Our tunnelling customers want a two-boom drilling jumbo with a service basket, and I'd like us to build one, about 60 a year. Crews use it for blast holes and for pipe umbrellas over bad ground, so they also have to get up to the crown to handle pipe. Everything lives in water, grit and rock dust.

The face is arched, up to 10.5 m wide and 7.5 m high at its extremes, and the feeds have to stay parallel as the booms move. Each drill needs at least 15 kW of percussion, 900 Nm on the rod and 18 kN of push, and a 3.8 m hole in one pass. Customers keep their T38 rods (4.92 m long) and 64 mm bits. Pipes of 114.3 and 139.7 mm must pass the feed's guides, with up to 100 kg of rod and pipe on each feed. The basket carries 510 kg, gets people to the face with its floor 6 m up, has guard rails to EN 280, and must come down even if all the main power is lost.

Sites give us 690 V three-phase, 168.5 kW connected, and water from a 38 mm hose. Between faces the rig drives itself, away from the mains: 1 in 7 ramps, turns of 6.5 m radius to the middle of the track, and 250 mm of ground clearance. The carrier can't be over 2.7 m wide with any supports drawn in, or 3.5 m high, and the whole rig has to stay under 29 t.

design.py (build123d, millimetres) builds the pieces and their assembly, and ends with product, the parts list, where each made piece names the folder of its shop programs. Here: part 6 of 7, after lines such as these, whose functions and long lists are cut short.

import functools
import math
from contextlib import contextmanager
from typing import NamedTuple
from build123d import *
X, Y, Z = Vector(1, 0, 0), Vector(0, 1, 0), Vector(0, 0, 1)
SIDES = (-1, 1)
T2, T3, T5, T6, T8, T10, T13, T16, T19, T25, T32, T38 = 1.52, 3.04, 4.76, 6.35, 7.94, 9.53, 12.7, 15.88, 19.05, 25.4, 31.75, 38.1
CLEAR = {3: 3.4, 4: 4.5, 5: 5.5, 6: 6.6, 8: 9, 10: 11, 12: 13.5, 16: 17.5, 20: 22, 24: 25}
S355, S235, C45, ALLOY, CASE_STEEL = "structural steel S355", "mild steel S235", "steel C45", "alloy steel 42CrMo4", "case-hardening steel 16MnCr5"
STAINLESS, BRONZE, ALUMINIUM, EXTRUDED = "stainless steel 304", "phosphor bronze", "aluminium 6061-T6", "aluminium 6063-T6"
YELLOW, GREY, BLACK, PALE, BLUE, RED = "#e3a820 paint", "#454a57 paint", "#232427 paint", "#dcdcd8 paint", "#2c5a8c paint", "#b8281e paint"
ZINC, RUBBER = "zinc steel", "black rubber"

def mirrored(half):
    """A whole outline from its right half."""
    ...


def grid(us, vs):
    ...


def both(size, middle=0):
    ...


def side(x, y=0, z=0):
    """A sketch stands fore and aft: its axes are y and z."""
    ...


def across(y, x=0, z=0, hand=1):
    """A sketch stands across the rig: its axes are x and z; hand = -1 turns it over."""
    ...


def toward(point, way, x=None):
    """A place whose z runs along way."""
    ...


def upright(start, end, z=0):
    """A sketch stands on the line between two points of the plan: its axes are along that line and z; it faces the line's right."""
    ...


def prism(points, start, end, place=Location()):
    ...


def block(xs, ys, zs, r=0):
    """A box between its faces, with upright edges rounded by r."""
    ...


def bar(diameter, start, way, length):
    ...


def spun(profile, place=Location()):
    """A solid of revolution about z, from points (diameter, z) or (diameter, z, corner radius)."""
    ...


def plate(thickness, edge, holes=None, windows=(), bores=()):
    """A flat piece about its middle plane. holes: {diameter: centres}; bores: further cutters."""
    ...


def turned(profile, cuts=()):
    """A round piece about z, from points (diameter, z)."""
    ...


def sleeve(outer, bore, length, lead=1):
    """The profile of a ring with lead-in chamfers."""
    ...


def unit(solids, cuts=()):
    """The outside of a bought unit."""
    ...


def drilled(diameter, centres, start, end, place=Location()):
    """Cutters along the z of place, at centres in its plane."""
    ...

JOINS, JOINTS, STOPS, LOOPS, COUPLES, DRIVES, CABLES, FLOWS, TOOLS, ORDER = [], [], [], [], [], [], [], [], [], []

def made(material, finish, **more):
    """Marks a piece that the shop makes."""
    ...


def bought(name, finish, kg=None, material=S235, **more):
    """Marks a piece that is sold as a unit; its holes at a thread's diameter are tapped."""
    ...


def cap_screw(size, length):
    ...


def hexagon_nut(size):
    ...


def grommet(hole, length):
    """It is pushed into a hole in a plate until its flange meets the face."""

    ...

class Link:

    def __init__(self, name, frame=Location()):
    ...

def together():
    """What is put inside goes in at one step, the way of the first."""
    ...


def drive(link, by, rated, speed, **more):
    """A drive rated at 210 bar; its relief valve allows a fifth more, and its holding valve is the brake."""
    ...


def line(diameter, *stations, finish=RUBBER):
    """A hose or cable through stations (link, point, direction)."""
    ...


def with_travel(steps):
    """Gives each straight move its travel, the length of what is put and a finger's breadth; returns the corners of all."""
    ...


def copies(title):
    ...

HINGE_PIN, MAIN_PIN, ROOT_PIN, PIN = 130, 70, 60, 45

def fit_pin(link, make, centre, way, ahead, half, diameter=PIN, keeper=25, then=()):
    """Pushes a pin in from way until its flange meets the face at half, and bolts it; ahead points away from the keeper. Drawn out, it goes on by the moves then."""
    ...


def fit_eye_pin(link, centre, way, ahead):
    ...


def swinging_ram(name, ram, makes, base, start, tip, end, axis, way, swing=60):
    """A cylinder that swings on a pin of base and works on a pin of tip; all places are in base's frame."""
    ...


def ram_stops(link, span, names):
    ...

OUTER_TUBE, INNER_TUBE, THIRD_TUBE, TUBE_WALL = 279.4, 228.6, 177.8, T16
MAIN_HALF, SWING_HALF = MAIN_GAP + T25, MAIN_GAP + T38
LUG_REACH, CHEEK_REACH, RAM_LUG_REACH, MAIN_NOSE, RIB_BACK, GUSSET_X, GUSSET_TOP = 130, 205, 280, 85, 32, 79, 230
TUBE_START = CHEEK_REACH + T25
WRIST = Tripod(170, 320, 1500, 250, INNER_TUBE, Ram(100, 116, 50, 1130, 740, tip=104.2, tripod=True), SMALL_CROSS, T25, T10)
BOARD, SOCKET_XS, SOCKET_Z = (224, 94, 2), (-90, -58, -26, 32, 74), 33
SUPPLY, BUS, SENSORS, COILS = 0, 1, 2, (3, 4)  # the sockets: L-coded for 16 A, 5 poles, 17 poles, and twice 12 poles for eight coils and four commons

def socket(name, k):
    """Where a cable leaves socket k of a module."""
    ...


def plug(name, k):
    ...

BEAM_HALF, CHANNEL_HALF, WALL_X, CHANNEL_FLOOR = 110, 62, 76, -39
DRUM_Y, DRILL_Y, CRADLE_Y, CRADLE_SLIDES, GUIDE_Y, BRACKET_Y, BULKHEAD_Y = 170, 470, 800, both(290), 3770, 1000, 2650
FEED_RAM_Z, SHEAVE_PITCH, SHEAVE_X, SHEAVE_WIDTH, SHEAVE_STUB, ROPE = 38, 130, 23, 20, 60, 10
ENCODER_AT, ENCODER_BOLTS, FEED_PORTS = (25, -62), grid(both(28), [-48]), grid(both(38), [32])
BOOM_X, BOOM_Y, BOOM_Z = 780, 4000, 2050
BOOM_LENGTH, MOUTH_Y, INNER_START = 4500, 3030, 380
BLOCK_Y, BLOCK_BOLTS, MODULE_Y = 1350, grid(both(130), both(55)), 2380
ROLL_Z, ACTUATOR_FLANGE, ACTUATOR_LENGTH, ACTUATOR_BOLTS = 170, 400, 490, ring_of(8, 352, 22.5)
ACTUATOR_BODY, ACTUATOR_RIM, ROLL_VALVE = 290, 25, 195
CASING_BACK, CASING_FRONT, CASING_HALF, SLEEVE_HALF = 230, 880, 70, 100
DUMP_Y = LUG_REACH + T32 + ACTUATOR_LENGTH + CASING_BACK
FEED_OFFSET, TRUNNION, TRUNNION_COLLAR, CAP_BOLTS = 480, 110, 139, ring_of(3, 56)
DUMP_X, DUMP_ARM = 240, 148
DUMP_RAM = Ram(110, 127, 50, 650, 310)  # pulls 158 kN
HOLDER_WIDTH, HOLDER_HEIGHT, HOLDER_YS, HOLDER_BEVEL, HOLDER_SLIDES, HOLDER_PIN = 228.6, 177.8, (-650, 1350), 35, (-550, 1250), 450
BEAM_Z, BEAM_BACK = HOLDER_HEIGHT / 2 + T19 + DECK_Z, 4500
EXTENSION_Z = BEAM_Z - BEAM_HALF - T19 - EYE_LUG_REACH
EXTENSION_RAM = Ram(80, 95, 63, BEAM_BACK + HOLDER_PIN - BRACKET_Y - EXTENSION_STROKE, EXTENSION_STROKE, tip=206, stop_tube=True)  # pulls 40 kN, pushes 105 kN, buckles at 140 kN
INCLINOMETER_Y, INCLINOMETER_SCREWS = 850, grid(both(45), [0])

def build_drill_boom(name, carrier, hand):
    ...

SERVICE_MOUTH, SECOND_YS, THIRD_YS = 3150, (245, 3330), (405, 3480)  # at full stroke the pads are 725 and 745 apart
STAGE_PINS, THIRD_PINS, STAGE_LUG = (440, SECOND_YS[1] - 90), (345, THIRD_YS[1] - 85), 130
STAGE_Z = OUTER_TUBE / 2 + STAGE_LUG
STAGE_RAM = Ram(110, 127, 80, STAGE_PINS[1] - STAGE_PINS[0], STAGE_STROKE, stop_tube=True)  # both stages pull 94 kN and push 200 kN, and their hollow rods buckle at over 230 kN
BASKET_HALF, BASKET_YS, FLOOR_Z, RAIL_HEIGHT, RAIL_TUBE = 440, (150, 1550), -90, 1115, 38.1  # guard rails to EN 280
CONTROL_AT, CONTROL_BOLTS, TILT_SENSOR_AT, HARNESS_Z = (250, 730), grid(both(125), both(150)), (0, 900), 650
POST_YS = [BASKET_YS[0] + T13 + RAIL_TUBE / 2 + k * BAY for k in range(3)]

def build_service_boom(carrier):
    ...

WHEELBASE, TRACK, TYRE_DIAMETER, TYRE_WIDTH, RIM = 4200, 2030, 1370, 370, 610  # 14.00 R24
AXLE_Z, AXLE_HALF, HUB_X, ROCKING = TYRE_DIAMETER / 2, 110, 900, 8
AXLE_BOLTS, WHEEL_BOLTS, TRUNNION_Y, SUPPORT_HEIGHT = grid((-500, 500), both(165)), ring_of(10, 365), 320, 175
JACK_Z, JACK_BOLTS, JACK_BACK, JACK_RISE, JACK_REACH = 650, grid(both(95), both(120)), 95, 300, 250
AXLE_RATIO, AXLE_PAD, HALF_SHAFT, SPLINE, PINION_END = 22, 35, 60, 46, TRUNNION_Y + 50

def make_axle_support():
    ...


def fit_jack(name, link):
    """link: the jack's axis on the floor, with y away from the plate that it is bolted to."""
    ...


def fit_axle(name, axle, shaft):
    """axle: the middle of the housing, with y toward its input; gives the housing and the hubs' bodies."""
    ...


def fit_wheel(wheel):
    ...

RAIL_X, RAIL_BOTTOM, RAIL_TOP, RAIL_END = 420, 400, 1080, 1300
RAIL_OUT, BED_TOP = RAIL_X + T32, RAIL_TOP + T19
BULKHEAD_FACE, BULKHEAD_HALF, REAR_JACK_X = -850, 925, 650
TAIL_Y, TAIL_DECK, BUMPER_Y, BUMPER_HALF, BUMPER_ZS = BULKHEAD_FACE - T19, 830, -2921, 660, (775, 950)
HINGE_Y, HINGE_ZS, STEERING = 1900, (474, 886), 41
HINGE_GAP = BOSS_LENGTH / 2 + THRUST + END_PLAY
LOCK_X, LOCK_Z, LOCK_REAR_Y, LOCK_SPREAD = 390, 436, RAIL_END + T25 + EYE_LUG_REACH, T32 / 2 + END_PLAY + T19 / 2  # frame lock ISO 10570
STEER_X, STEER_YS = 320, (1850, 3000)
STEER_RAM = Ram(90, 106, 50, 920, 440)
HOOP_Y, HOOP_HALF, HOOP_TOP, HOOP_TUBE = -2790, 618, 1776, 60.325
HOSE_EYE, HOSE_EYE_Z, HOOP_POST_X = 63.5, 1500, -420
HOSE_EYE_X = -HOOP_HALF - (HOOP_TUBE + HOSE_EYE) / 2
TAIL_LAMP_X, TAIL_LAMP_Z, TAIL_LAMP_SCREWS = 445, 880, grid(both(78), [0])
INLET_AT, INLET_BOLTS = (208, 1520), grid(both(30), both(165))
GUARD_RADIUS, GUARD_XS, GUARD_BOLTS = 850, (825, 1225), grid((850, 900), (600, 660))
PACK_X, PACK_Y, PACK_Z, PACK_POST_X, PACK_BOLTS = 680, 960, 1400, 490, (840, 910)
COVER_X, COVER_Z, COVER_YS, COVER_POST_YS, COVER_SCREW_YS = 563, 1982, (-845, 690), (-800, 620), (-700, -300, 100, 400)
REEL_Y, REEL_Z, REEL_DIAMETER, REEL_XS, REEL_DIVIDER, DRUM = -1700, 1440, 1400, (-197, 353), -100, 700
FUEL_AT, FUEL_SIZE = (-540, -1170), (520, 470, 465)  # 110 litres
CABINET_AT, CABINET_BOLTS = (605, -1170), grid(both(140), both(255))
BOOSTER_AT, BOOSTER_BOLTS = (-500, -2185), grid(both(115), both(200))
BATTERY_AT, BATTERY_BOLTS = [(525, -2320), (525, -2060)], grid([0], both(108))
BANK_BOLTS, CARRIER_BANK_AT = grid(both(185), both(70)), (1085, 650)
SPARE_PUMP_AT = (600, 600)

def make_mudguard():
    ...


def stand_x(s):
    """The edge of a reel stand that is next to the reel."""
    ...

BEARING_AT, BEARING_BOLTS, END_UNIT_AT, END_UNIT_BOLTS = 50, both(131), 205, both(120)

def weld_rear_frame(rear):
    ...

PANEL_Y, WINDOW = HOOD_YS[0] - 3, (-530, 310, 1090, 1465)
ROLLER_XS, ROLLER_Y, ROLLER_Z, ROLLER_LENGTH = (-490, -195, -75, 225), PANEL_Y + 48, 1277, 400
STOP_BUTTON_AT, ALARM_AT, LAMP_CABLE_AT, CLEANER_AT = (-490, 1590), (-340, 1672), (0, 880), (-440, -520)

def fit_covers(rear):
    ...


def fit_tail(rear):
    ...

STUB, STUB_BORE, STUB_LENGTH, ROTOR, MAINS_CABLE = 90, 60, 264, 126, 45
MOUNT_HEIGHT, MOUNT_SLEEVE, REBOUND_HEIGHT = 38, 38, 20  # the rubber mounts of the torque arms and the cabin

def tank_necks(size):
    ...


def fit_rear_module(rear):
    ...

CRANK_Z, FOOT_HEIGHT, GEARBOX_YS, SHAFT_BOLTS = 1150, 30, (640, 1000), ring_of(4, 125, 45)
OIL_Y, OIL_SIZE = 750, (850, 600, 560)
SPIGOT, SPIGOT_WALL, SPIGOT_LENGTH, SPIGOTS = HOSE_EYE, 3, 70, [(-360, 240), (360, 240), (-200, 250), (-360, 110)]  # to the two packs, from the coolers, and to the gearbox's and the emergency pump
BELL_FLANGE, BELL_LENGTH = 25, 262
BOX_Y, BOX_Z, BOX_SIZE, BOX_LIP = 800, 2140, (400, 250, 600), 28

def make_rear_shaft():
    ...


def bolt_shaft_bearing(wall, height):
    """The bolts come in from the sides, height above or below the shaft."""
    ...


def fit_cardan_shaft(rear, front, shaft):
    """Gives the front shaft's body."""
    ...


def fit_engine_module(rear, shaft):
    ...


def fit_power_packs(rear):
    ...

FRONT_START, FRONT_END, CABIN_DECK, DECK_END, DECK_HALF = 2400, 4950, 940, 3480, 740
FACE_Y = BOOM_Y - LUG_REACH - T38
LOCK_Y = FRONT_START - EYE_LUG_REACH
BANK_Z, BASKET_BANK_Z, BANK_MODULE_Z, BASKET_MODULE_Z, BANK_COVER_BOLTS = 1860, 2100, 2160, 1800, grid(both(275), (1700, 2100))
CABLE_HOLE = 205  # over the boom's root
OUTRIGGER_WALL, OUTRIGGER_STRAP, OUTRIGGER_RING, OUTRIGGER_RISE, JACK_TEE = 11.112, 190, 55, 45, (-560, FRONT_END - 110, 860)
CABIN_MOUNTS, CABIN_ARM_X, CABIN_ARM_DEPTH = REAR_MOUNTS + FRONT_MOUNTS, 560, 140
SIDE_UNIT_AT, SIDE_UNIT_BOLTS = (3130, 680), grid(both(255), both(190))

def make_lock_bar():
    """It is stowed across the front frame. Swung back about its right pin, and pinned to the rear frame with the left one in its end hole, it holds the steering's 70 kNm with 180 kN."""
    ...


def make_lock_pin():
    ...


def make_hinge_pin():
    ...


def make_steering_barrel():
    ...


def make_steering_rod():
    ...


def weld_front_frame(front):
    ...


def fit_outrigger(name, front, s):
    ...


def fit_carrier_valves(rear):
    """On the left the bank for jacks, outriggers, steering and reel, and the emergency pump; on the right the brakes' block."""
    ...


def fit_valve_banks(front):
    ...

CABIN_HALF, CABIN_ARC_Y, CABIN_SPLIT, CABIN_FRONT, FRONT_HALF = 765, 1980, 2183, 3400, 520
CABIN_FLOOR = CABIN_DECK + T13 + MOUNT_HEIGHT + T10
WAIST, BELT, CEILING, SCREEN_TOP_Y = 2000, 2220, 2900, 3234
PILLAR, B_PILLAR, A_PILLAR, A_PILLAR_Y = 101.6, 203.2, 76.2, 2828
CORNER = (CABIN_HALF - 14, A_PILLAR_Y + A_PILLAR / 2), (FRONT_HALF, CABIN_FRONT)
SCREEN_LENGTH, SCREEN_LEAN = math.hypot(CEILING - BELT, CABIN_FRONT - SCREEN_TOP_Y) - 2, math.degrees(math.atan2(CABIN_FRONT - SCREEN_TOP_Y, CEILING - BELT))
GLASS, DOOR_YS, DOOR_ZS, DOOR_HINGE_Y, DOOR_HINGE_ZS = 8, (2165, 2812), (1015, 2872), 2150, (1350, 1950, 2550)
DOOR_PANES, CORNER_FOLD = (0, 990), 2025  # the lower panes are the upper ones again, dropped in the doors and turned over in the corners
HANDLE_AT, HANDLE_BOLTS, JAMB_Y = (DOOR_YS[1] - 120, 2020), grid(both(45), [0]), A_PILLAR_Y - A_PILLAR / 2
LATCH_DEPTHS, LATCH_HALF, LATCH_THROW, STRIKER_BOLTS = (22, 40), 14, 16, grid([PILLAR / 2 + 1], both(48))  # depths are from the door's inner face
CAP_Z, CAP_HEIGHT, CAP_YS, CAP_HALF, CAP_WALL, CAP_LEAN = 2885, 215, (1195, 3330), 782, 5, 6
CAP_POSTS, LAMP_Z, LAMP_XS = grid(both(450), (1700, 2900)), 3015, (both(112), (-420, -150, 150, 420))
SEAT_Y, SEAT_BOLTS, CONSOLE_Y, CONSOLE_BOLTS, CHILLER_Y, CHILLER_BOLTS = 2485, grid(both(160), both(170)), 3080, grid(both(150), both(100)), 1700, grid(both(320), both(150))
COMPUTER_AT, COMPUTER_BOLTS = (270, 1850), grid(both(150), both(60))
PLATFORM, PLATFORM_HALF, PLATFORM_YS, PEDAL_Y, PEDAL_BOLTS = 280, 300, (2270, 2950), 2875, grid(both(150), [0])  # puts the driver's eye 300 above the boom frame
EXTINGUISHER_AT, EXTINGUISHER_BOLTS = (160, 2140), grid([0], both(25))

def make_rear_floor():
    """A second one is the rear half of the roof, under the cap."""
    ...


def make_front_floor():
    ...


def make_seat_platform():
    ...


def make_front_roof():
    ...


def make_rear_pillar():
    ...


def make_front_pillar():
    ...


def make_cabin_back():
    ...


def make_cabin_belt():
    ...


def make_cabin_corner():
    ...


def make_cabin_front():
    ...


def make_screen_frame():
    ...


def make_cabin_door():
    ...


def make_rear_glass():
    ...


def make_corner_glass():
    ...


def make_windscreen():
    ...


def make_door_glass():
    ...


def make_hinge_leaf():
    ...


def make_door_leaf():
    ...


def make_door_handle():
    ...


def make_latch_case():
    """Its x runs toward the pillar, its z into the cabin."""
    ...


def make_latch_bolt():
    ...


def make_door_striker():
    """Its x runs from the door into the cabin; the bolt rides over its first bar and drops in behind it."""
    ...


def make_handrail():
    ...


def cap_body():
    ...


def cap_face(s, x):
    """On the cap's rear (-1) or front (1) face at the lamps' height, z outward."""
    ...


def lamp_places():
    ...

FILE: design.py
@made(ALUMINIUM, GREY)
def make_lamp_panel():
    return plate(T10, mirrored([(230, -115, 15), (220, 80, 25)]), {CLEAR[10]: grid(LAMP_XS[0], [0])})


@made("ASA", GREY)
def make_roof_cap():
    body = cap_body()
    with BuildPart() as piece:
        add(body)
        offset(amount=-CAP_WALL, openings=piece.faces().sort_by(Axis.Z)[0])
        add([*drilled(CLEAR[10], CAP_POSTS, CAP_HEIGHT - 10, CAP_HEIGHT + 1), *[bar(CLEAR[10], -Z * 10, Z, 12).moved(place) for place in lamp_places()]], mode=Mode.SUBTRACT)
    return piece.part


@made(S355, GREY)
def make_cap_post():
    length = CAP_Z + CAP_HEIGHT - CAP_WALL - CEILING - T10
    return unit([bar(38.1, (0, 0, 0), Z, length)], [bar(10, Z * length, -Z, 25)])


@bought("work lamp 24 V 70 W", "white plastic", 0.7, "PC")
def make_work_lamp():
    return unit([block(both(66), both(36), (0, 34), 14)], [bar(10, (0, 0, 0), Z, 20)])


ISOLATOR = "two-piece cabin isolator 100 x 38, with steel spacer sleeve and washers"


@bought(ISOLATOR, RUBBER, 0.7, "rubber NR")
def make_cabin_mount():
    return turned([(CLEAR[16], -T13), (MOUNT_SLEEVE - 0.3, -T13), (MOUNT_SLEEVE - 0.3, 0), (100, 0, 3), (100, MOUNT_HEIGHT, 3), (CLEAR[16], MOUNT_HEIGHT)])


@bought(ISOLATOR, RUBBER, 0.3, "rubber NR")
def make_rebound_pad():
    return turned(sleeve(80, CLEAR[16], REBOUND_HEIGHT, 2))


@bought("operator's suspension seat", BLACK, 45)
def make_seat():
    shell = prism([(-240, 430, 30), (250, 440, 40), (250, 560, 50), (-130, 540, 60), (-175, 1230, 40), (-275, 1230, 40)], -240, 240, side(0))
    return unit([block(both(185), both(195), (0, 8), 15), block(both(120), both(130), (0, 450), 30), shell], drilled(CLEAR[10], SEAT_BOLTS, -1, 9))


@bought("pedal unit: two-circuit brake valve and accelerator", BLACK, 7)
def make_pedals():
    treads = [prism([(-65, 30), (65, 30), (65, 115), (50, 120), (-65, 45)], *both(40, x), side(0)) for x in both(70)]
    return unit([block(both(170), both(70), (0, 8), 12), block(both(125), both(68), (0, 40), 8), *treads], drilled(CLEAR[10], PEDAL_BOLTS, -1, 9))


@bought("operator panel with joysticks, stop button and display with card slot, CAN, 24 V", "#34405c paint", 38)
def make_console():
    desk = prism([(-190, 960, 15), (150, 960, 15), (150, 1080, 15), (-190, 1030, 15)], -285, 285, side(0))
    sticks = [spun([(0, 0), (44, 0), (20, 45), (20, 70), (38, 85), (38, 150), (0, 160)], Pos(x, -60, 1030)) for x in (-210, 110, 210)]
    display = prism([(60, 1070), (130, 1070), (170, 1380, 12), (110, 1390, 12)], -280, 90, side(0))
    return unit([block(both(175), both(125), (0, 8), 15), block(both(70), both(60), (0, 980), 20), desk, display, *sticks, bar(44, (-60, -110, 1030), Z, 45)], drilled(CLEAR[10], CONSOLE_BOLTS, -1, 9))


@bought("cabin air conditioner 24 V", "#5a5e66 paint", 48)
def make_air_conditioner():
    return unit([block(both(345), both(175), (0, 8), 15), block(both(295), both(175), (0, 620), 30)], drilled(CLEAR[10], CHILLER_BOLTS, -1, 9))


@bought("application computer module, 2 x CAN, 24 V", "aluminium", 2.8)
def make_application_module():
    return unit([block(both(162), both(75), (0, 6), 8), block(both(138), both(75), (0, 65), 8)], drilled(CLEAR[6], COMPUTER_BOLTS, -1, 7))


@bought("fire extinguisher 6 kg on its bracket", RED, 10)
def make_extinguisher():
    body = spun([(0, 240), (140, 240, 20), (140, 640, 55), (40, 660), (40, 710), (0, 710)], Pos(-110, 0, 125) * Rot(-90, 0, 0))
    return unit([block(both(20), (-40, 45), (0, 5)), block((-130, 20), (45, 260), (0, 5)), block(both(20, -110), (200, 260), (0, 125)), body], drilled(CLEAR[5], EXTINGUISHER_BOLTS, -1, 6))


def fit_door(name, front, s):
    turn = Rot(0, 90 - 90 * s, 0)
    pivot = Pos(s * (CABIN_HALF + T6 + 7), DOOR_HINGE_Y, DOOR_HINGE_ZS[1])
    door = front.hinged(name + " door", pivot, -Z * s, (0, 95), after={name + " door latch": -LATCH_THROW}).at(pivot.inverse())
    hinge, outside = JOINTS[-1], CABIN_HALF + 1 + T6
    jamb = front.at(toward((s * (outside - T6), JAMB_Y, HANDLE_AT[1]), -Y, -X * s))
    jamb.put(make_door_striker, Pos(0, 0, T13 / 2))
    jamb.bolts(6, 20, Pos(0, 0, T13), STRIKER_BOLTS)
    with front.aside(name + " door", [-Y * 20, X * s * 300]):
        leaf = door.put(make_cabin_door, side(s * (outside - T6 / 2)))
        for drop in DOOR_PANES:
            door.put(make_door_glass, side(s * (outside + GLASS / 2), 0, -drop), X * s, glue=leaf)
        handle, lock = toward((s * outside, *HANDLE_AT), X * s, Y), door.at(toward((s * (outside - T6), *HANDLE_AT), -X * s, Y))
        bolt = lock.sliding(name + " door latch", Location(), X, (-LATCH_THROW, 0))
        with together():
            JOINTS[-1]["holds_by"] = latch = [lock.put(make_latch_case), bolt.put(make_latch_bolt)]
        ram_stops(bolt, (-LATCH_THROW, 0), latch)
        door.at(handle).put(make_door_handle)
        door.bolts(6, 20, handle * Pos(0, 0, 5), HANDLE_BOLTS)
        with together():
            pair = door.put(make_door_leaf, pivot * turn, X * s), front.put(make_hinge_leaf, pivot * turn)
        door.bolts(6, 12, toward((s * (outside + 5), DOOR_HINGE_Y + 30, 0), X * s, Z), grid(DOOR_HINGE_ZS, [0]))
    front.bolts(6, 12, toward((s * (CABIN_HALF + 5), DOOR_HINGE_Y - 30, 0), X * s, Z), grid(DOOR_HINGE_ZS, [0]))
    hinge["holds_by"] = list(pair)  # the latch keeps the door shut, and the hinge's friction open

def build_cabin(front):
    floor = front.put(make_front_floor, Pos(0, 0, CABIN_FLOOR - T10 / 2))
    back_floor = front.put(make_rear_floor, Pos(0, 0, CABIN_FLOOR - T10 / 2), weld=floor)
    front.put(make_seat_platform, across(sum(PLATFORM_YS) / 2, 0, CABIN_FLOOR), weld=floor)
    rear_pillars = [front.put(make_rear_pillar, Pos(x, CABIN_ARC_Y + B_PILLAR / 2, CABIN_FLOOR), weld=back_floor) for x in both(CABIN_HALF - PILLAR / 2)]
    front_pillars = [front.put(make_front_pillar, Pos(x, A_PILLAR_Y, CABIN_FLOOR), weld=floor) for x in both(CABIN_HALF - PILLAR / 2)]
    back = front.put(make_cabin_back, Pos(0, CABIN_ARC_Y, CABIN_FLOOR) * Rot(0, 0, 180), weld=back_floor)
    belt = front.put(make_cabin_belt, Pos(0, CABIN_ARC_Y, WAIST) * Rot(0, 0, 180), weld=back)
    facets = [upright(*[(s * x, y) for x, y in CORNER]) for s in SIDES]
    corners = [front.put(make_cabin_corner, facet * Pos(0, 0, s * T5 / 2), X * s, weld=[floor, pillar]) for s, facet, pillar in zip(SIDES, facets, front_pillars)]
    wall = front.put(make_cabin_front, across(CABIN_FRONT + T6 / 2), Y, weld=[floor, *corners])
    screen = across(CABIN_FRONT, 0, BELT) * Rot(SCREEN_LEAN, 0, 0)
    frame = front.put(make_screen_frame, screen * Pos(0, 0, -T6 / 2), Y, weld=[wall, *corners])
    roofs = [front.put(make, Pos(0, 0, CEILING + T10 / 2), weld=pillars) for make, pillars in ((make_rear_floor, rear_pillars), (make_front_roof, front_pillars))]
    JOINS.append([*roofs, "weld"])
    for x, y in CAP_POSTS:
        front.put(make_cap_post, Pos(x, y, CEILING + T10), weld=roofs[y > CABIN_SPLIT])
    front.put(make_handrail, across(CABIN_ARC_Y + 50, -CABIN_HALF, 2355, -1), -X, weld=rear_pillars[0])
    through_door = lambda y, rise: [Z * rise, Y * (SEAT_Y - y), X * 1300]
    for make, y, bolts, rise in ((make_air_conditioner, CHILLER_Y, CHILLER_BOLTS, 650), (make_console, CONSOLE_Y, CONSOLE_BOLTS, PLATFORM + 30)):
        front.put(make, Pos(0, y, CABIN_FLOOR), through_door(y, PLATFORM + 30))
        front.bolts(10, 20, Pos(0, y, CABIN_FLOOR + 8), bolts, then=through_door(y, rise))
    for x in both(COMPUTER_AT[0]):
        front.put(make_application_module, across(CABIN_FRONT, x, COMPUTER_AT[1]), [-Y * 20, Z * 700, -Y * 850, X * 1500])
        front.bolts(6, 12, across(CABIN_FRONT - 6, x, COMPUTER_AT[1]), COMPUTER_BOLTS)
    bracket = facets[1] * Pos(*EXTINGUISHER_AT) * Rot(0, 180, 0)
    front.at(bracket).put(make_extinguisher, way=[Z * 150, X * 500])
    front.bolts(5, 12, bracket * Pos(0, 0, 5), EXTINGUISHER_BOLTS, cap_screw, then=[-X * 200, -Y * 500])
    for make, y, bolts in ((make_pedals, PEDAL_Y, PEDAL_BOLTS), (make_seat, SEAT_Y, SEAT_BOLTS)):
        front.put(make, Pos(0, y, CABIN_FLOOR + PLATFORM), [Vector(0, SEAT_Y - y, 30), X * 1300])
        front.bolts(10, 20, Pos(0, y, CABIN_FLOOR + PLATFORM + 8), bolts, then=through_door(y, 130) if y == PEDAL_Y else ())
    front.put(make_rear_glass, Pos(0, CABIN_ARC_Y, BELT - 40) * Rot(0, 0, 180), -Y, glue=[belt, roofs[0]])
    front.put(make_windscreen, screen * Pos(0, 0, -T6 - GLASS / 2), Y, glue=frame)
    for s, facet, corner in zip(SIDES, facets, corners):
        for turn in (Location(), Pos(0, 2 * CORNER_FOLD, 0) * Rot(180, 0, 0)):
            front.put(make_corner_glass, facet * Pos(0, 0, s * (T5 + GLASS / 2)) * turn, X * s, glue=corner)
    front.put(grommet(40, 10), Pos(0, 2400, CEILING + T10), press=roofs[1])
    front.put(grommet(100, 12), Pos(0, 3280, CABIN_FLOOR - T10) * Rot(180, 0, 0), -Z, press=floor)
    cap = front.at(Pos(0, 0, CAP_Z))
    with cap.aside("roof cap"):
        cap.put(make_roof_cap)
        cap.at(cap_face(-1, 0)).put(make_lamp_panel, Pos(0, 0, T10 / 2))
        for s, xs, panel, length in zip(SIDES, LAMP_XS, (T10, 0), (25, 20)):
            for x in xs:
                cap.at(cap_face(s, x)).put(make_work_lamp, Pos(0, 0, panel))
                cap.bolts(10, length, cap_face(s, x) * Pos(0, 0, -CAP_WALL) * Rot(180, 0, 0), [(0, 0)])
    cap.bolts(10, 20, Pos(0, 0, CAP_HEIGHT), CAP_POSTS)


def fit_cabin(front):
    with together():
        for x, y in CABIN_MOUNTS:
            front.put(make_cabin_mount, Pos(x, y, CABIN_DECK + T13))
    with front.aside("cabin"):
        build_cabin(front)
    for x, y in CABIN_MOUNTS:
        front.bolts(16, 100, Pos(0, 0, CABIN_FLOOR), [(x, y)], then=[Z * 30, X * (math.copysign(560, x) - x) + Y * (SEAT_Y + 20 - y), X * math.copysign(600, x)])
        front.put(make_rebound_pad, Pos(x, y, CABIN_DECK - REBOUND_HEIGHT), -Z)
        front.put(hexagon_nut(16), Pos(x, y, CABIN_DECK - REBOUND_HEIGHT) * Rot(180, 0, 0), -Z)
    for s, name in zip(SIDES, ("left", "right")):
        fit_door(name, front, s)


# ---------------------------------------------------------------- Hoses and cables

RED_LINE, GREY_HOSE, SIGNAL, EARTH = "#d8502c plastic", "#7c8088 rubber", "#2f6fa8 plastic", "#9bb33a plastic"
TELESCOPE_LOOP, STAGE_LOOP = 1200, 1150  # how far below a boom the lines hang, which its stroke then takes up


def into_tube(outer, x, z):
    """Through the end plate's grommet, x and z off its middle, to the telescope cylinder."""
    return (outer, (x, CHEEK_REACH - 80 + z, 80), -Z), (outer, (x, CHEEK_REACH - 10, z), Y), (outer, (x, TUBE_START + 44, z), Y)


def over_support(base, module, k):
    """From a bank module's socket up behind it, and through the boom frame over the support plate."""
    return socket(module, k), (base, (SOCKET_XS[k], -290, 40), Z), (base, (SOCKET_XS[k] / 9, -215, CABLE_HOLE), Y), (base, (SOCKET_XS[k] / 9, -125, CABLE_HOLE), Y)


def to_swing_sensor(base, s):
    """From above the support plate, round its lugs on side s."""
    return (base, (s * 130, -100, 260), X * s), (base, (s * 195, -115, 0), -Z), (base, (s * 130, -90, -170), -Z), (base, (s * 70, -85, -240), -X * s), (base, (0, -85, -200), Z), (base, (0, -47, -SWING_HALF - 24), Y)


def lay_boom_hoses(name, hand, base, outer, inner, head, holder, feed):
    for k in (0, 1):
        out, down = OUTER_TUBE / 2 + 44 + 74 * k, INNER_TUBE / 2 + 44 + 74 * k
        line(68, (base, (hand * (120 - 90 * k), -280, -330), -Z), (base, (hand * 400, -290, -490 + 20 * k), (hand, 0.4, 0)), (base, (hand * (540 + 60 * k), 200, -260), (0, 1, 0.7)), (outer, (hand * out, 750, 0), Y),
             (outer, (hand * (380 + 50 * k), 1550, -640 - 70 * k), Y), (outer, (hand * out, 2450, 0), Y), (outer, (hand * (out + 60), MOUTH_Y, -90), (0, 1, -0.6)), (inner, (hand * 230, 3200, -380 - 70 * k), Y), (inner, (0, BOOM_LENGTH - 450, -down), Y),
             (head, (hand * 60, 350, -520 - 80 * k), Y), (head, (hand * 260, 900, -420 - 60 * k), (hand, 0, 1)), (holder, (hand * 300, -700, -120 - 70 * k), -Y), (feed, (hand * (WALL_X + 330), BULKHEAD_Y + 250, 150 + 90 * k), (0, -1, 0.4)),
             (feed, (hand * (WALL_X + 150 + T6), BULKHEAD_Y, 160 + 90 * k), (-hand, -0.5, 0)))
    valve = hand * (OUTER_TUBE / 2 + 70)
    for s in SIDES:
        line(19, (outer, (valve + 14 * s, BLOCK_Y - 112, 0), -Y), (outer, (hand * 190 + 14 * s, 500, 160), -Y), (outer, (hand * 70 + 16 * s, 220, 200), (-hand, -1, 0)), *into_tube(outer, 12 * s, -6))
        line(16, (outer, (valve, BLOCK_Y + 112, 20 * s), Y), (outer, (hand * (390 + 10 * s), 2450, 110), Y), (inner, (hand * (430 + 10 * s), 3050, 250 - TELESCOPE_LOOP), Y), (inner, (hand * 300, BOOM_LENGTH - 400, 480 + 10 * s), Y),
             (head, (s * 40, -20, 540), (0, 1, -0.5)), (head, (s * 40, LUG_REACH - 20, WRIST.below + 40), (0, 0.3, -1)))
    line(16, (outer, (valve, BLOCK_Y + 112, -50), Y), (outer, (hand * 355, 2450, 78), Y), (inner, (hand * 390, 3100, -TELESCOPE_LOOP), Y), (inner, (hand * 160, BOOM_LENGTH - 450, -150), Y),
         (head, (hand * 60, 200, -300), Y), (head, (0, LUG_REACH + T32 + 235, ROLL_Z - ROLL_VALVE), Z))
    line(16, (head, (0, LUG_REACH + T32 + 280, ROLL_Z - ROLL_VALVE), -Z), (head, (0, DUMP_Y, -300), Y), (holder, (hand * (DUMP_X - FEED_OFFSET), CASING_FRONT - 220, -DUMP_ARM - DUMP_RAM.outer / 2 - 32), Z))
    line(13, (holder, (hand * 300, -700, -60), -Y), (feed, (hand * -400, BRACKET_Y + 850, -850), -Y), (feed, (0, BRACKET_Y + 120, EXTENSION_Z - BEAM_Z - 38), Z))
    for x, z in FEED_PORTS:
        line(19, (feed, (hand * (WALL_X + 150), BULKHEAD_Y - 50, x / 3), -Y), (feed, (hand * 215, 300, x / 3), -Y), (feed, (hand * 140, -170, 50 + x / 3), -X * hand), (feed, (x, -45, FEED_RAM_Z + z), Y))
    boom, bank = name + " boom module", name + " bank module"
    for k in (SUPPLY, BUS):
        line(9, *over_support(base, bank, k), (base, (hand * 20, 60, 290), Y), (outer, (hand * 190, 700, 190 + 10 * k), Y), (outer, (210, MODULE_Y - 250, 175 + 10 * k), Y), plug(boom, k), finish=SIGNAL)
    for k in COILS:
        x = SOCKET_XS[k]
        line(9, socket(bank, k), (base, (x, -240, -56), -Z), finish=SIGNAL)
        line(9, socket(boom, k), (outer, (200 + x / 2, MODULE_Y - 100, 230), -Y), (outer, (hand * 200, BLOCK_Y + 350, 230), -Y), (outer, (valve, BLOCK_Y + x, 100 if hand < 0 else 60), -Z), finish=SIGNAL)
    line(7, *over_support(base, bank, SENSORS), *to_swing_sensor(base, -hand), finish=SIGNAL)
    line(7, socket(boom, SENSORS), (outer, (215, 1700, 190), -Y), (outer, (0, 700, 200), -Y), (outer, (-hand * 205, 330, 175), -Y), (outer, (-hand * (MAIN_HALF + 24), 47, 0), -Y), finish=SIGNAL)
    line(7, (outer, (0, 700, 200), -Y), (outer, (0, 220, 200), -Y), *into_tube(outer, 0, 14), finish=SIGNAL)
    wrist, roll, dump = (inner, (-hand * 180, BOOM_LENGTH - 300, -160), Y), (head, (0, 500, -400), Y), (holder, (hand * 230, 300, -200), Y)
    line(9, socket(boom, SENSORS), (outer, (370, MOUTH_Y, 100), Y), (inner, (480, 3400, -TELESCOPE_LOOP), Y), wrist, (inner, (-hand * (MAIN_HALF + 24), BOOM_LENGTH - 47, 0), Y), finish=SIGNAL)
    line(7, wrist, (head, (-hand * 120, -100, -270), Y), (head, (-hand * 40, 100, -220), Z), (head, (0, 47, -SWING_HALF - 24), -Y), finish=SIGNAL)
    line(7, wrist, roll, dump, (holder, (hand * (HOLDER_WIDTH / 2 + 22), INCLINOMETER_Y - 34, 0), Y), finish=SIGNAL)
    line(7, roll, (head, (20, 520, -150), (0, -1, 1)), (head, (20, LUG_REACH + T32 + 260, ROLL_Z - ROLL_VALVE), Z), finish=SIGNAL)
    line(7, dump, (holder, (hand * -60, 650, -330), -X * hand), (holder, (hand * (DUMP_X - FEED_OFFSET), CASING_FRONT - 160, -DUMP_ARM - DUMP_RAM.outer / 2), Z), finish=SIGNAL)
    beam = (feed, (hand * 220, BULKHEAD_Y, -120), -Y)
    line(7, (*dump[:2], -Y), (holder, (hand * -180, -700, -650), -Y), beam, (feed, (hand * 200, 10, -90), -Y), (feed, (ENCODER_AT[0] + hand * 35, -55, ENCODER_AT[1]), -X * hand), finish=SIGNAL)
    line(7, beam, (feed, (hand * 160, BRACKET_Y + 300, -200), -Y), (feed, (hand * EXTENSION_RAM.outer / 2, BRACKET_Y + 130, EXTENSION_Z - BEAM_Z), -X * hand), finish=SIGNAL)


def lay_basket_hoses(base, outer, second, third, basket):
    bundle, loop, under_box = (outer, (260, 900, 150), -Y), (basket, (260, -700, -STAGE_LOOP), Y), lambda x: (CONTROL_AT[0] + x, BASKET_YS[0] + 150, CONTROL_AT[1] - 130)
    line(45, (base, (0, -270, 245), -Z), (base, (0, -340, 170), -Y), (base, (200, -470, 540), Z), (base, (250, -200, 720), Y), (*bundle[:2], Y), (outer, (OUTER_TUBE / 2 + 80, 2500, 0), Y),
         (outer, (300, 3400, -STAGE_LOOP), Y), (second, (200, SECOND_YS[1], -150), Y), loop, (basket, (CONTROL_AT[0], POST_YS[0], 300), (0, 1, 0.7)), (basket, under_box(0), Z))
    line(13, bundle, (outer, (100, 760, 440), (-1, -1, 0)), (outer, (0, STAGE_PINS[0] + 150, STAGE_Z + 90), -Z))
    line(7, bundle, (outer, (140, 700, 250), -Y), (outer, (STAGE_RAM.outer / 2, STAGE_PINS[0] + 120, STAGE_Z), -X), finish=SIGNAL)
    for diameter, finish, x, z in ((13, RUBBER, -9, -4), (13, RUBBER, 9, -4), (7, SIGNAL, 0, 10)):
        line(diameter, loop, (third, (x + 20, THIRD_YS[1] + 190 + z, -230), Z), (third, (x, THIRD_YS[1] + 130 + z, z - 40), (0, -1, 1)), (third, (x, THIRD_YS[1] + 30, z), -Y), (third, (x, THIRD_PINS[1] + PIN, z), -Y), finish=finish)
        line(diameter, (basket, under_box(4 * x - 60), -Z), (basket, (CONTROL_AT[0] - 25, POST_YS[0], 440 + 2 * x), -Y), (basket, (130, -120, 520 + 2 * x), (-1, -1, 0)), (basket, (40, -190, 600 + 2 * x), (-1, 0, 0.5)), finish=finish)
    line(7, bundle, (outer, (120, 760, 400), (-1, -0.5, 0.3)), (outer, (-120, 640, 400), (-1, -0.5, -0.3)), (outer, (-205, 330, 175), -Y), (outer, (-MAIN_HALF - 24, 47, 0), -Y), finish=SIGNAL)
    line(7, (base, (250, -200, 720), Y), (base, (100, -60, 500), -Z), *to_swing_sensor(base, 1), finish=SIGNAL)
    line(7, (basket, (CONTROL_AT[0] - 135, BASKET_YS[0] + 40, 820), -X), (basket, (TILT_SENSOR_AT[0] + 34, BASKET_YS[0] + 40, TILT_SENSOR_AT[1]), -X), finish=SIGNAL)
    module = "basket bank module"
    line(9, socket(module, SENSORS), (base, (0, -300, -50), -Y), (base, (30, -380, 190), Z), finish=SIGNAL)
    for k in COILS:
        line(9, socket(module, k), (base, (SOCKET_XS[k] + 40, -275, -45), -Y), (base, (SOCKET_XS[k] + 60, -300, 100), Z), (base, (SOCKET_XS[k] + 60, -262, 245), Z), finish=SIGNAL)


def lay_carrier_lines(rear, front, axle):
    """Each line that crosses the hinge lies there in a bight, which full lock draws out."""
    bank_x, (bank_y, bank_z) = -RAIL_OUT - 130, CARRIER_BANK_AT
    pump_z = PACK_Z + T19 + BELL_FLANGE - BELL_LENGTH
    spigot = lambda k: (SPIGOTS[k][0], OIL_Y + SPIGOTS[k][1], PACK_Z + T19 - SPIGOT_LENGTH)
    from_carrier_bank = lambda y: ((rear, (bank_x, bank_y + 100 + y, bank_z + 40), -X), (rear, (bank_x - 20, 1200 + y, 880), (0.3, 0, 1)), (rear, (-RAIL_OUT - 20, 1200 + y, 1010), X))
    line(MAINS_CABLE, (rear, (-50, REEL_Y - 610, 1330), (-0.2, -1, 0)), (rear, (-135, ROLLER_Y, 1310), (-0.3, -1, -0.1)), (rear, (-245, -2760, 1230), (0, -1, -0.5)), (rear, (-160, -3030, 950), (0.35, -0.5, -1)), (rear, (170, -3250, 200), (0.5, -0.5, -1)), (rear, (520, -3900, 20), (0.6, -1, 0)), finish="#5c5848 rubber")
    inlet = HOOP_Y - HOOP_TUBE / 2 - T10 - 60
    line(52, (rear, (INLET_AT[0] - 85, inlet, INLET_AT[1] - 190), -Z), (rear, (250, -3040, 850), (0.4, -0.3, -1)), (rear, (520, -3130, 330), (0.7, -0.2, -0.7)), (rear, (1150, -3300, 27), (1, -0.3, 0)), finish=GREY_HOSE)
    line(16, (rear, (190, inlet - 20, INLET_AT[1] - 145), -Z), (rear, (95, inlet - 40, 985), -X), (rear, (20, inlet - 30, 1350), Z), (rear, (215, inlet - 10, 1790), X), (rear, (440, -2990, 1380), -Z), (rear, (450, -3010, 330), -Z),
         (rear, (900, -3200, 9), (1, -0.2, 0)), finish=RED_LINE)
    line(38, (rear, (INLET_AT[0] - 120, inlet, INLET_AT[1] + 120), (-1, 0, 0.3)), (rear, (-30, inlet, 1700), (-1, 0, -0.4)), (rear, (-450, inlet, 1410), (-1, 0, -0.2)), (rear, (HOSE_EYE_X, HOOP_Y, HOSE_EYE_Z), Z),
         (rear, (HOSE_EYE_X, HOOP_Y, HOSE_EYE_Z + 100), Z), (rear, (-500, -2680, 1830), (1, 0.6, 0.3)),
         (rear, (-330, -2450, 1800), (0.1, 1, -0.6)), (rear, (-400, -2320, 1400), (-0.3, 0, -1)), (rear, (BOOSTER_AT[0], BOOSTER_AT[1] - 135, TAIL_DECK + 325), -Z))
    # Mains
    line(MAINS_CABLE, (rear, (stand_x(1) + END_UNIT_AT, REEL_Y + 75, REEL_Z + 20), Y), (rear, (CABINET_AT[0], CABINET_AT[1] - 232, 1400), Y))
    for s in SIDES:
        line(32, (rear, (CABINET_AT[0] - 130 + 22 * s, CABINET_AT[1] + 232, 1500), Y), (rear, (470 + 20 * s, -700, 1500), Y), (rear, (440 + 20 * s, 150, 1480), Y), *([(rear, (0, 412, 1800), -X)] if s < 0 else []),
             (rear, (s * 660, 520, 1750), (0.2 * s, 1, 0)), (rear, (s * PACK_X, PACK_Y - 222, 1750), Y))
        line(76, (rear, spigot(s > 0), -Z), (rear, (s * 380, 1100, 1200), (0.4 * s, 1, -0.3)), (rear, (s * 590, 1250, 1110), (s, 0, -0.6)), (rear, (s * PACK_X, PACK_Y + 95, pump_z - 200), -Y))
        line(38, (rear, (s * PACK_X, PACK_Y, pump_z - 430), -Z), (rear, (s * PACK_X, PACK_Y + 160, 590), Y), (rear, (s * 640, 1400, 570), Y), (rear, (s * 400, HINGE_Y, 940), Y), (front, (s * 520, 2400, 560), Y), (front, (s * 600, 2900, 415), Y), (front, (s * 620, 3500, 700), Z),
             (front, (s * 640, 3520, 1400), Z), (front, (s * (BOOM_X - 100), FACE_Y - 110, BANK_Z - 135), Z))
        line(13, *from_carrier_bank(-20), (rear, (s * 170 - 170, 1200, 1010), X), (rear, (s * 340, 1000, 990), -Y), (rear, (s * 340, 420, 990), -Y), (rear, (s * 340, 50, 1080), (0, -1, 1)), (rear, (s * 580, -300, 1190), (0.3 * s, -1, 0)), (rear, (s * REAR_JACK_X, BULKHEAD_FACE + JACK_BACK, 1055), -Z))
        line(8, (rear, (560, CABINET_AT[1] - 232, 1150 + 6 * s), -Y), (rear, (560, -1870, 1200 + 6 * s), -Y), (rear, (540, -2000, 1235), -Y), (rear, (525, -2370, 1220), -Y), (rear, (500, -2470, 1100), -Z), (rear, (380, -2480, 885), -X),
             (rear, (5 * s, PANEL_Y + 10, 880), -Y), (rear, (5 * s, PANEL_Y - 20, 880), -Y), (rear, (s * TAIL_LAMP_X, BUMPER_Y + 51, TAIL_LAMP_Z), -Y))
    line(20, (rear, (CABINET_AT[0] - 185, CABINET_AT[1] + 200, 900), -X), (rear, (200, -905, 900), -X), (rear, (-760, -905, 900), -X), (rear, (-835, -1000, 900), -Y), (rear, (-825, -1400, 900), -Y),
         (rear, (-640, -1880, 1100), (0.3, -1, 0.4)), (rear, (BOOSTER_AT[0], BOOSTER_AT[1] + 110, TAIL_DECK + 325), -Y))
    line(20, (rear, (515, CABINET_AT[1] + 232, 990), Y), (rear, (515, -500, 1010), Y), (rear, (500, 1300, 940), Y), (rear, (780, HINGE_Y, 540), Y), (front, (500, 2350, 700), Y), (front, (560, SIDE_UNIT_AT[0] - 230, 520), Y))
    line(12, (rear, (CABINET_AT[0] - 185, CABINET_AT[1] + 150, 870), (-0.5, 1, 0.3)), (rear, (330, TAIL_Y, 1030), Y), finish=EARTH)
    line(12, (rear, (380, RAIL_END + T25, 930), (-0.5, 1, 0.3)), (rear, (760, HINGE_Y, 640), Y), (front, (380, FRONT_START, 870), Y), finish=EARTH)
    line(12, (front, (700, 2950, CABIN_DECK + T13), (0, 1, 0.3)), (front, (600, 3050, CABIN_FLOOR - T10), (-1, 0, 0.3)), finish=EARTH)
    # Diesel: fuel, air, coolant and starter
    pickup = Vector(*FUEL_AT, TAIL_DECK + T10 + FUEL_SIZE[2] + 50) + Vector(*tank_necks(FUEL_SIZE)[1])
    for z in both(8):
        line(12, (rear, pickup + Vector(0, 28, z), Y), (rear, (-430, -880, 1400 + z), Y), (rear, (-420, -450, 1420 + z), Y), (rear, (-160, -200, 1450 + z), X))
    line(90, (rear, (*CLEANER_AT, COVER_Z), -Z), (rear, (-250, -300, 1740), -Z))
    line(50, (rear, (-300, -640, 1820), Y), (rear, (-80, -400, 1770), -Z))
    line(50, (rear, (320, -640, 1200), Y), (rear, (250, -300, 1200), -X))
    line(14, (rear, (450, CABINET_AT[1] + 232, 1250), Y), (rear, (430, -620, 1250), (-0.3, 1, -0.5)), (rear, (250, -590, 1000), -X), (rear, (-250, -590, 1000), -X), (rear, (-330, -500, 1200), (0, 1, 0.5)), (rear, (-300, 20, 1290), Y), finish=RED_LINE)
    # The gearbox's pump feeds the carrier bank, and that the reel, the steering and the jacks
    line(19, *from_carrier_bank(20), (rear, (-320, 1100, 1050), -Y), (rear, (-234, 850, 1050), X))
    line(16, *from_carrier_bank(0), (rear, (-360, 1000, 970), -Y), (rear, (-360, 420, 970), -Y), (rear, (-360, 100, 1180), (0, -1, 0.6)), (rear, (-470, -500, 1340), -Y), (rear, (-470, -1200, 1420), -Y), (rear, (-500, REEL_Y + 75, REEL_Z), -Y))
    for s in SIDES:
        line(16, (rear, (bank_x, bank_y + 120, bank_z - 30), -X), (rear, (-600, 1400, 600), Y), (rear, (-360, HINGE_Y, 920), Y), (front, (-225, FRONT_START, 610), Y), (front, (s * 110 - 110, 2650, 560), (s + 1, 1, 0)), (front, (s * STEER_X, 2860, AXLE_Z - 53), Z))
    for diameter, finish, z in ((32, RUBBER, 0), (7, SIGNAL, 24)):
        line(diameter, (rear, (bank_x, bank_y + 60, bank_z - 50 + z), -X), (rear, (-620, 1400, 520 + z), Y), (rear, (-400, HINGE_Y, 880 + z), Y), (front, (-490, 2400, 500 + z), Y), (front, (-520, 2900, 420 + z), Y),
             (front, (-520, 3440, 430 + z), Y), (front, (-520, 3700, 780 + z), (0, 1, 1.5)), (front, (-520, 4000, 940 + z), Y), (front, (-555, 4600, 880 + z), Y), (front, Vector(JACK_TEE) + Z * z, Y), finish=finish)
    # What the carrier bank doesn't use goes on to the emergency pump's cross-over block, whose three hoses run as one bundle over the hinge to the booms' banks. Both pumps draw from the tank
    block_y, (spare_y, spare_z) = FACE_Y - T32 - 60, SPARE_PUMP_AT
    fork = (front, (-60, block_y, 1200), Z)
    line(25, (rear, (bank_x + 25, bank_y - 125, bank_z - 80), -Z), (rear, (bank_x + 25, GUARD_RADIUS, 460), -Y), (rear, (bank_x + 25, spare_y + 130, spare_z - 85), Z))
    line(19, (rear, spigot(3), -Z), (rear, (-370, 1000, 1150), (0, 1, -0.5)), (rear, (-RAIL_OUT, 1110, 1085), (-1, 0, -0.3)), (rear, (-485, 1000, 900), (0, -1, -0.6)), (rear, (-510, spare_y + 130, spare_z + 85), -Z))
    line(25, (rear, (-555, spare_y + 130, spare_z + 85), Z), (rear, (-570, 950, 880), (0, 1, 0.4)), (rear, (-RAIL_OUT - 20, 1140, 1055), (1, 0.3, 0)), (rear, (-300, 1260, 975), Y), (rear, (-520, HINGE_Y, 965), Y),
         (front, (-250, 2380, 972), Y), (front, (-220, 3480, 972), Y), fork)
    line(14, (rear, (480, CABINET_AT[1] + 232, 1270), Y), (rear, (450, -600, 1270), (-0.3, 1, -0.5)), (rear, (250, -565, 1000), -X), (rear, (-250, -565, 1000), -X), (rear, (-380, -540, 1130), (-1, 0, 0.5)),
         (rear, (-630, -480, 1100), (-0.3, 0.3, -1)), (rear, (-590, -200, 1020), Y), (rear, (-580, 300, 950), (0, 1, -0.6)), (rear, (-530, spare_y - 100, spare_z + 95), -Z), finish=RED_LINE)
    line(7, (front, (-30, CONSOLE_Y + 60, 1350), Y), (front, (-12, 3300, 1020), -Z), (front, (-60, 3240, 972), (-1, -1, 0)), (front, (-222, 2380, 972), -Y), (rear, (-400, HINGE_Y, 700), -Y), (rear, (-470, 1310, 985), (-0.3, -1, 0)),
         (rear, (-600, 850, 830), -Y), (rear, (-545, spare_y - 85, spare_z + 95), -Z), finish=SIGNAL)
    for s in SIDES:
        line(19, fork, (front, (s * 300, 3700, 1480), (0.3 * s, 0, 1)), (front, (s * 436, 3685, 1575), X * s), (front, (s * (BOOM_X - 140), FACE_Y - 92, BANK_Z - 135), Z))
    line(19, fork, (front, (200, block_y, 1600), (0.4, 0, 1)), (front, (260, block_y - 20, 1950), Z), (front, (162, block_y - 20, BASKET_BANK_Z), -X))
    # The same pump charges the brake block, which releases the spring brakes; the pedal's valve works the two service circuits
    block_x, under_cabin = RAIL_OUT + 60, lambda x: ((front, (250 + x, 2380, 972), Y), (front, (x + 10, 3220, 972), Y), (front, (x, 3285, 1020), Z))
    line(16, (rear, (234, 850, 1050), X), (rear, (330, 1100, 1050), Y), (rear, (RAIL_OUT, 1290, 1000), X), (rear, (block_x, 1310, 800), -Z), (rear, (block_x, bank_y + 160, bank_z + 30), -Y))
    line(16, (rear, (block_x, bank_y - 130, bank_z + 60), Z), (rear, (block_x, 850, 830), -Y), (rear, (block_x, 400, 760), -Y), (axle, (block_x, AXLE_HALF, 0), -Y))
    line(16, (rear, (block_x, bank_y + 160, bank_z - 30), Y), (rear, (340, HINGE_Y, 940), Y), (front, (490, 2400, 500), Y), (front, (520, 2900, 420), Y), (front, (500, 3440, 430), Y), (front, (block_x, WHEELBASE - AXLE_HALF, AXLE_Z), Y))
    for diameter, finish, x in ((16, RUBBER, 18), (7, SIGNAL, -18)):
        end = [(front, (110, 3230, 1200), (0, -1, 1)), (front, (100, PEDAL_Y + 68, CABIN_FLOOR + PLATFORM + 25), -Y)] if finish == RUBBER else [(front, (x, CONSOLE_Y + 60, 1400), -Y)]
        line(diameter, (rear, (block_x + x, bank_y + 160, bank_z), Y), (rear, (680 + x, HINGE_Y, 760), Y), *under_cabin(x), *end, finish=finish)
    # Water from the booster cools the oil and goes on to the drills; air goes through the lubricator; the oil returns through coolers and filters
    cooler = lambda y, z: (-RAIL_OUT - 130, SIDE_UNIT_AT[0] + y, SIDE_UNIT_AT[1] + z)
    line(38, (rear, (BOOSTER_AT[0] - 85, BOOSTER_AT[1] - 120, TAIL_DECK + 175), -X), (rear, (-670, -2100, 1250), (0, 1, 0.8)), (rear, (-630, -1600, 1380), Y), (rear, (-620, -1000, 1370), Y), (rear, (-670, -550, 1150), (0, 1, -0.5)),
         (rear, (-540, -100, 1010), Y), (rear, (-520, 1000, 960), Y), (rear, (-820, HINGE_Y, 500), Y), (front, (-500, 2380, 660), Y), (front, cooler(-230, -95), Y))
    line(76, (front, cooler(-230, -160), -Y), (front, (-570, 2380, 540), -Y), (rear, (-780, HINGE_Y - 100, 460), -Y), (rear, (-540, 1210, 1020), (1, -0.6, 0.5)), (rear, (-300, 1110, 1110), (1, -0.3, 0.4)), (rear, spigot(2), Z))
    line(19, (front, (RAIL_OUT + 150, SIDE_UNIT_AT[0] + 230, 700), Y), (front, (600, 3490, 1000), Z), (front, (400, 3445, 1190), -X), (front, (-400, 3445, 1190), -X), (front, (-600, 3490, 1000), -Z), (front, cooler(230, -90), -Y))
    for s in SIDES:
        over = [(front, (730, 3520, 1400), -Z), (front, (540, 3445, 1130), -X), (front, (-540, 3445, 1130), -X)] if s > 0 else [(front, (-720, 3520, 1400), -Z)]
        line(60, (front, (s * (BOOM_X + 60), FACE_Y - 110, BANK_Z - 135), -Z), *over, (front, (-690, 3500, 950), -Z), (front, cooler(230, 90), -Y))
    line(32, (front, (100 - BOOM_X, FACE_Y - 70, BANK_Z - 135), -Z), (front, (-440, 3650, 1530), X), (front, (-100, FACE_Y - 110, BASKET_BANK_Z - 135), Z))
    # 24 V, stop circuit and CAN bus
    for k, x in zip((SENSORS, *COILS), (-9, -3, 3)):  # the leads of the jacks' switches go on from the bank with their hoses
        line(9, socket("carrier module", k), (rear, (x, BOX_Y + 130, BOX_Z + 20), -Z), (rear, (x, BOX_Y + 130, BOX_Z - 20), -Z), (rear, (3 * x, 1030, 2030), Y), (rear, (3 * x, 1150, 1900), -Z), (rear, (3 * x - 100, 1150, 1100), -Z),
             (rear, (-RAIL_OUT, 1170, 1010 + 2 * x), -X), (rear, (-RAIL_OUT - 60, bank_y + 60 + 6 * x, bank_z + 135), -Z), finish=SIGNAL)
    line(8, (front, (0, CONSOLE_Y - 60, 1100), (1, -1, 0)), (front, (250, CONSOLE_Y - 80, 1050), X), (front, (340, 2880, 1020), -Y), (front, (340, 2100, 1020), -Y), (front, (200, CHILLER_Y + 175, 1100), -Y))
    line(14, (rear, (BATTERY_AT[0][0] - 70, BATTERY_AT[0][1] + 50, TAIL_DECK + 350), Z), (rear, (BATTERY_AT[1][0] + 70, BATTERY_AT[1][1] + 50, TAIL_DECK + 350), -Z), finish=RED_LINE)
    for s, (x, y), finish in zip(SIDES, reversed(BATTERY_AT), (RED_LINE, RUBBER)):
        line(14, (rear, (x + 70 * s, y + 50, TAIL_DECK + 350), Z), (rear, (560 + 25 * s, -1870, 1200), Y), (rear, (560 + 25 * s, CABINET_AT[1] - 232, 1150), Y), finish=finish)
    line(8, (rear, (STOP_BUTTON_AT[0], PANEL_Y + 14, STOP_BUTTON_AT[1]), Y), (rear, (0, -2480, 1620), X), (rear, (400, -2480, 1610), X), (rear, (540, -2200, 1600), Y), (rear, (CABINET_AT[0], CABINET_AT[1] - 232, 1600), Y))
    line(8, (rear, (ALARM_AT[0], PANEL_Y + 14, ALARM_AT[1]), Y), (rear, (0, -2480, 1620), X))
    line(9, (rear, (CABINET_AT[0] - 140, CABINET_AT[1] + 232, 1650), Y), (rear, (440, 200, 1900), Y), (rear, (150, 425, 1990), Z), (rear, (60, 560, 2050), Y), (rear, (0, BOX_Y + 40, 2050), Y), (rear, (0, BOX_Y + 118, BOX_Z), Z),
         plug("carrier module", SUPPLY), finish=SIGNAL)
    line(16, (rear, (CABINET_AT[0] - 110, CABINET_AT[1] + 232, 1600), Y), (rear, (440, 200, 1400), Y), (rear, (350, 800, 1300), Y), (rear, (320, 1300, 975), Y), (rear, (540, HINGE_Y, 920), Y), *under_cabin(0), (front, (0, CONSOLE_Y + 60, 1300), -Y), finish=RED_LINE)
    line(9, socket("carrier module", BUS), (rear, (9, BOX_Y + 125, BOX_Z), -Z), (rear, (10, 1030, 2030), Y), (rear, (10, 1150, 1900), -Z), (rear, (200, 1150, 1100), -Z), (rear, (290, 1300, 975), Y),
         (rear, (520, HINGE_Y, 600), Y), (front, (290, 2380, 972), Y), (front, (0, 3230, 972), Y), (front, (0, 3280, 1020), Z), (front, (0, CONSOLE_Y + 60, 1500), -Y), finish=SIGNAL)
    for s, name in zip(SIDES, ("left", "right")):
        computer = s * COMPUTER_AT[0]
        line(9, (front, (s * 30, CONSOLE_Y + 60, 1600), Y), (front, (computer, CABIN_FRONT - 35, COMPUTER_AT[1] - 75), Z), finish=SIGNAL)
        line(9, (front, (computer - s * 60, CABIN_FRONT - 35, COMPUTER_AT[1] - 75), -Z), (front, (s * 20, 3280, 1050), -Z), (front, (s * 20, 3320, 972), Y), (front, (s * 100, 3460, 972), Y), (front, (s * 300, 3685, 1400), Z), (front, (s * 440, 3650, 1560), X * s),
             (front, (s * 620, 3645, 1650), Z), (front, (s * BOOM_X - 50, 3645, 1950), Z), finish=SIGNAL)
        for k in (SUPPLY, BUS):
            line(9, (front, (s * BOOM_X - 50, 3645, 1950), Z), (front, (s * BOOM_X + SOCKET_XS[k], 3725, 2030), Y), plug(name + " bank module", k), finish=SIGNAL)
    for k in (SUPPLY, BUS):
        line(9, (front, (-300, 3685, 1400), Z), plug("basket bank module", k), finish=SIGNAL)
    line(8, (front, (0, CONSOLE_Y + 60, 1800), Y), (front, (600, 2900, 2000), Z), (front, (100, 2400, CEILING - 60), -X), (front, (0, 2400, CEILING + 40), Z))
    for place in lamp_places():
        screw = (Pos(0, 0, CAP_Z) * place * Pos(0, 0, -CAP_WALL - 5)).position
        way = Y * math.copysign(1, screw.Y - 2400)
        line(8, (front, (0, 2400, CEILING + 40), Z), (front, Vector(0, 2400, LAMP_Z) + way * 80, way), (front, Vector(screw.X / 3, screw.Y, LAMP_Z) - way * 300, way), (front, screw, way))

# ---------------------------------------------------------------- The rig, in its order of assembly


def build_rig():
    rear = Link("rear frame")
    weld_rear_frame(rear)
    axle = rear.hinged("rear axle", Pos(0, 0, AXLE_Z), Y, (-ROCKING, ROCKING), holds_by="load")
    shaft = rear.hinged("drive shaft", Pos(0, 0, AXLE_Z), Y).at(Pos(0, 0, -AXLE_Z))
    with rear.aside("rear axle", -Z):
        housing, wheels = fit_axle("rear", axle, shaft)
        for s in SIDES:
            rear.put(make_axle_support, Pos(0, s * TRUNNION_Y, AXLE_Z), Y * s)
        shaft.put(make_rear_shaft, across(GEARBOX_YS[0], 0, AXLE_Z), Y)
    rear.bolts(24, 65, Pos(0, 0, AXLE_Z + SUPPORT_HEIGHT - 35) * Rot(180, 0, 0), grid(both(170), both(TRUNNION_Y)))
    STOPS.extend({"joint": axle.name, "at": at, "between": [housing, rail]} for at, rail in ((ROCKING, "Engine rail-1"), (-ROCKING, "Engine rail-2")))
    for s, name in zip(SIDES, ("left", "right")):
        fit_jack(name + " rear jack", rear.at(Pos(s * REAR_JACK_X, BULKHEAD_FACE + JACK_BACK, 0)))
    fit_engine_module(rear, shaft)

    hinge = Pos(0, HINGE_Y, AXLE_Z)
    front = rear.hinged("steering", hinge, Z, (-STEERING, STEERING)).at(hinge.inverse())
    front_shaft = fit_cardan_shaft(rear, front, shaft)
    with front.aside("front frame", Y):
        weld_front_frame(front)
        wheels += fit_axle("front", front.at(Pos(0, WHEELBASE, AXLE_Z) * Rot(0, 0, 180)), front_shaft)[1]
        front.bolts(24, 65, Pos(0, WHEELBASE, AXLE_Z + AXLE_HALF - AXLE_PAD) * Rot(180, 0, 0), AXLE_BOLTS)
        for s, name in zip(SIDES, ("left", "right")):
            anchor = Vector(s * STEER_X, STEER_YS[1], AXLE_Z)
            ram = swinging_ram(name + " steering", STEER_RAM, (make_steering_barrel, make_steering_rod), front, anchor, rear, (s * STEER_X, STEER_YS[0], AXLE_Z), Z, -Y)
            fit_eye_pin(front, anchor, Z, -Y)
    bolt_shaft_bearing(front.at(across(FRONT_START)), 55)
    for z, way in zip(HINGE_ZS, (-Z, Z)):
        fit_pin(rear, make_hinge_pin, (0, HINGE_Y, z), way, Y, HINGE_GAP + T32, HINGE_PIN)
    for s in SIDES:
        fit_eye_pin(rear, (s * STEER_X, STEER_YS[0], AXLE_Z), Z, Y)
    front.put(make_lock_bar, Pos(0, LOCK_Y, LOCK_Z), [-Y * 110, -Z * 200])
    for x in both(LOCK_X):
        fit_pin(front, make_lock_pin, (x, LOCK_Y, LOCK_Z), Z, -Y, LOCK_SPREAD + T19 / 2)
    drive(front, ram, 70000, 15, brake=False)  # one cylinder pushes while the other pulls; only one is named

    fit_carrier_valves(rear)
    fit_power_packs(rear)
    fit_tail(rear)
    fit_rear_module(rear)
    fit_valve_banks(front)
    for s, name in zip(SIDES, ("left", "right")):
        fit_outrigger(name, front, s)
        rear.put(make_mudguard, toward((s * sum(GUARD_XS) / 2, 0, AXLE_Z), X * s, Y * s), X * s)
        for way in SIDES:
            rear.bolts(10, 20, toward((0, way * (GUARD_RADIUS - T5), 0), -Y * way, X), [(s * x, way * z) for x, z in GUARD_BOLTS])
    fit_cabin(front)
    for wheel in wheels:
        fit_wheel(wheel)
    build_service_boom(front)
    for s, name in zip(SIDES, ("left", "right")):
        build_drill_boom(name, front, s)
    fit_covers(rear)
    lay_carrier_lines(rear, front, axle)
    with_travel(ORDER)


if __name__ == "__main__":
    build_rig()
    assembly = Compound(children=[
        *copies("Rear bulkhead"),  # Rear bulkhead
        *copies("Engine rail"),  # Engine rail
        *copies("Axle bridge"),  # Axle bridge
        *copies("Hinge bulkhead"),  # Hinge bulkhead
        *copies("Hinge girder"),  # Hinge girder
        *copies("Hinge plate"),  # Hinge plate
        *copies("Hinge web"),  # Hinge web
        *copies("Eye lug"),  # Eye lug
        *copies("Steering ear"),  # Steering ear
        *copies("Mudguard arm"),  # Mudguard arm
        *copies("Rail flange"),  # Rail flange
        *copies("Pack post"),  # Pack post
        *copies("Pack cap"),  # Pack cap
        *copies("Cover post"),  # Cover post
        *copies("Cover rail"),  # Cover rail
        *copies("Cover rib"),  # Cover rib
        *copies("Tail rail"),  # Tail rail
        *copies("Bumper"),  # Bumper
        *copies("Left deck"),  # Left deck
        *copies("Right deck"),  # Right deck
        *copies("Belly plate"),  # Belly plate
        *copies("Belly slope"),  # Belly slope
        *copies("Tow eye"),  # Tow eye
        *copies("Bumper top"),  # Bumper top
        *copies("Corner skirt"),  # Corner skirt
        *copies("Side skirt"),  # Side skirt
        *copies("Stand leg"),  # Stand leg
        *copies("Stand top"),  # Stand top
        *copies("Hood sill"),  # Hood sill
        *copies("Guard hoop"),  # Guard hoop
        *copies("Inlet bracket"),  # Inlet bracket
        *copies("Hoop post"),  # Hoop post
        *copies("Tank spigot"),  # Tank spigot
        *copies("Rear step"),  # Rear step
        *copies("Rear panel"),  # Rear panel
        *copies("Hood post"),  # Hood post
        *copies("Hood rail"),  # Hood rail
        *copies("Roller shelf"),  # Roller shelf
        *copies("Roller ear"),  # Roller ear
        *copies("Grommet 60x25"),  # Grommet 60x25
        *copies("Grommet 40x10"),  # Grommet 40x10
        *copies("Axle housing"),  # Axle housing
        *copies("Axle pinion"),  # Axle pinion
        *copies("Axle hub"),  # Axle hub
        *copies("Axle support"),  # Axle support
        *copies("Rear shaft"),  # Rear shaft
        *copies("Bolt M24x65"),  # Bolt M24x65
        *copies("Jack barrel"),  # Jack barrel
        *copies("Jack rod"),  # Jack rod
        *copies("Bolt M20x50"),  # Bolt M20x50
        *copies("Radiator"),  # Radiator
        *copies("Diesel"),  # Diesel
        *copies("Crankshaft"),  # Crankshaft
        *copies("Gearbox"),  # Gearbox
        *copies("Gearbox input"),  # Gearbox input
        *copies("Gearbox output"),  # Gearbox output
        *copies("Bolt M16x50"),  # Bolt M16x50
        *copies("Bolt M12x30"),  # Bolt M12x30
        *copies("Centre shaft"),  # Centre shaft
        *copies("Shaft bearing"),  # Shaft bearing
        *copies("Cardan cross"),  # Cardan cross
        *copies("Middle shaft"),  # Middle shaft
        *copies("Slip shaft"),  # Slip shaft
        *copies("Front shaft"),  # Front shaft
        *copies("Front bulkhead"),  # Front bulkhead
        *copies("Hinge tongue"),  # Hinge tongue
        *copies("Hinge boss"),  # Hinge boss
        *copies("Tongue web"),  # Tongue web
        *copies("Front rail"),  # Front rail
        *copies("Cross member"),  # Cross member
        *copies("Axle seat"),  # Axle seat
        *copies("Nose deck"),  # Nose deck
        *copies("Outrigger tube"),  # Outrigger tube
        *copies("Outrigger strap"),  # Outrigger strap
        *copies("Step stringer"),  # Step stringer
        *copies("Step tread"),  # Step tread
        *copies("Cabin arm"),  # Cabin arm
        *copies("Cabin deck"),  # Cabin deck
        *copies("Tower side"),  # Tower side
        *copies("Tower face"),  # Tower face
        *copies("Tower top"),  # Tower top
        *copies("Wing brace"),  # Wing brace
        *copies("Tower buttress"),  # Tower buttress
        *copies("Tower stay"),  # Tower stay
        *copies("Outrigger collar"),  # Outrigger collar
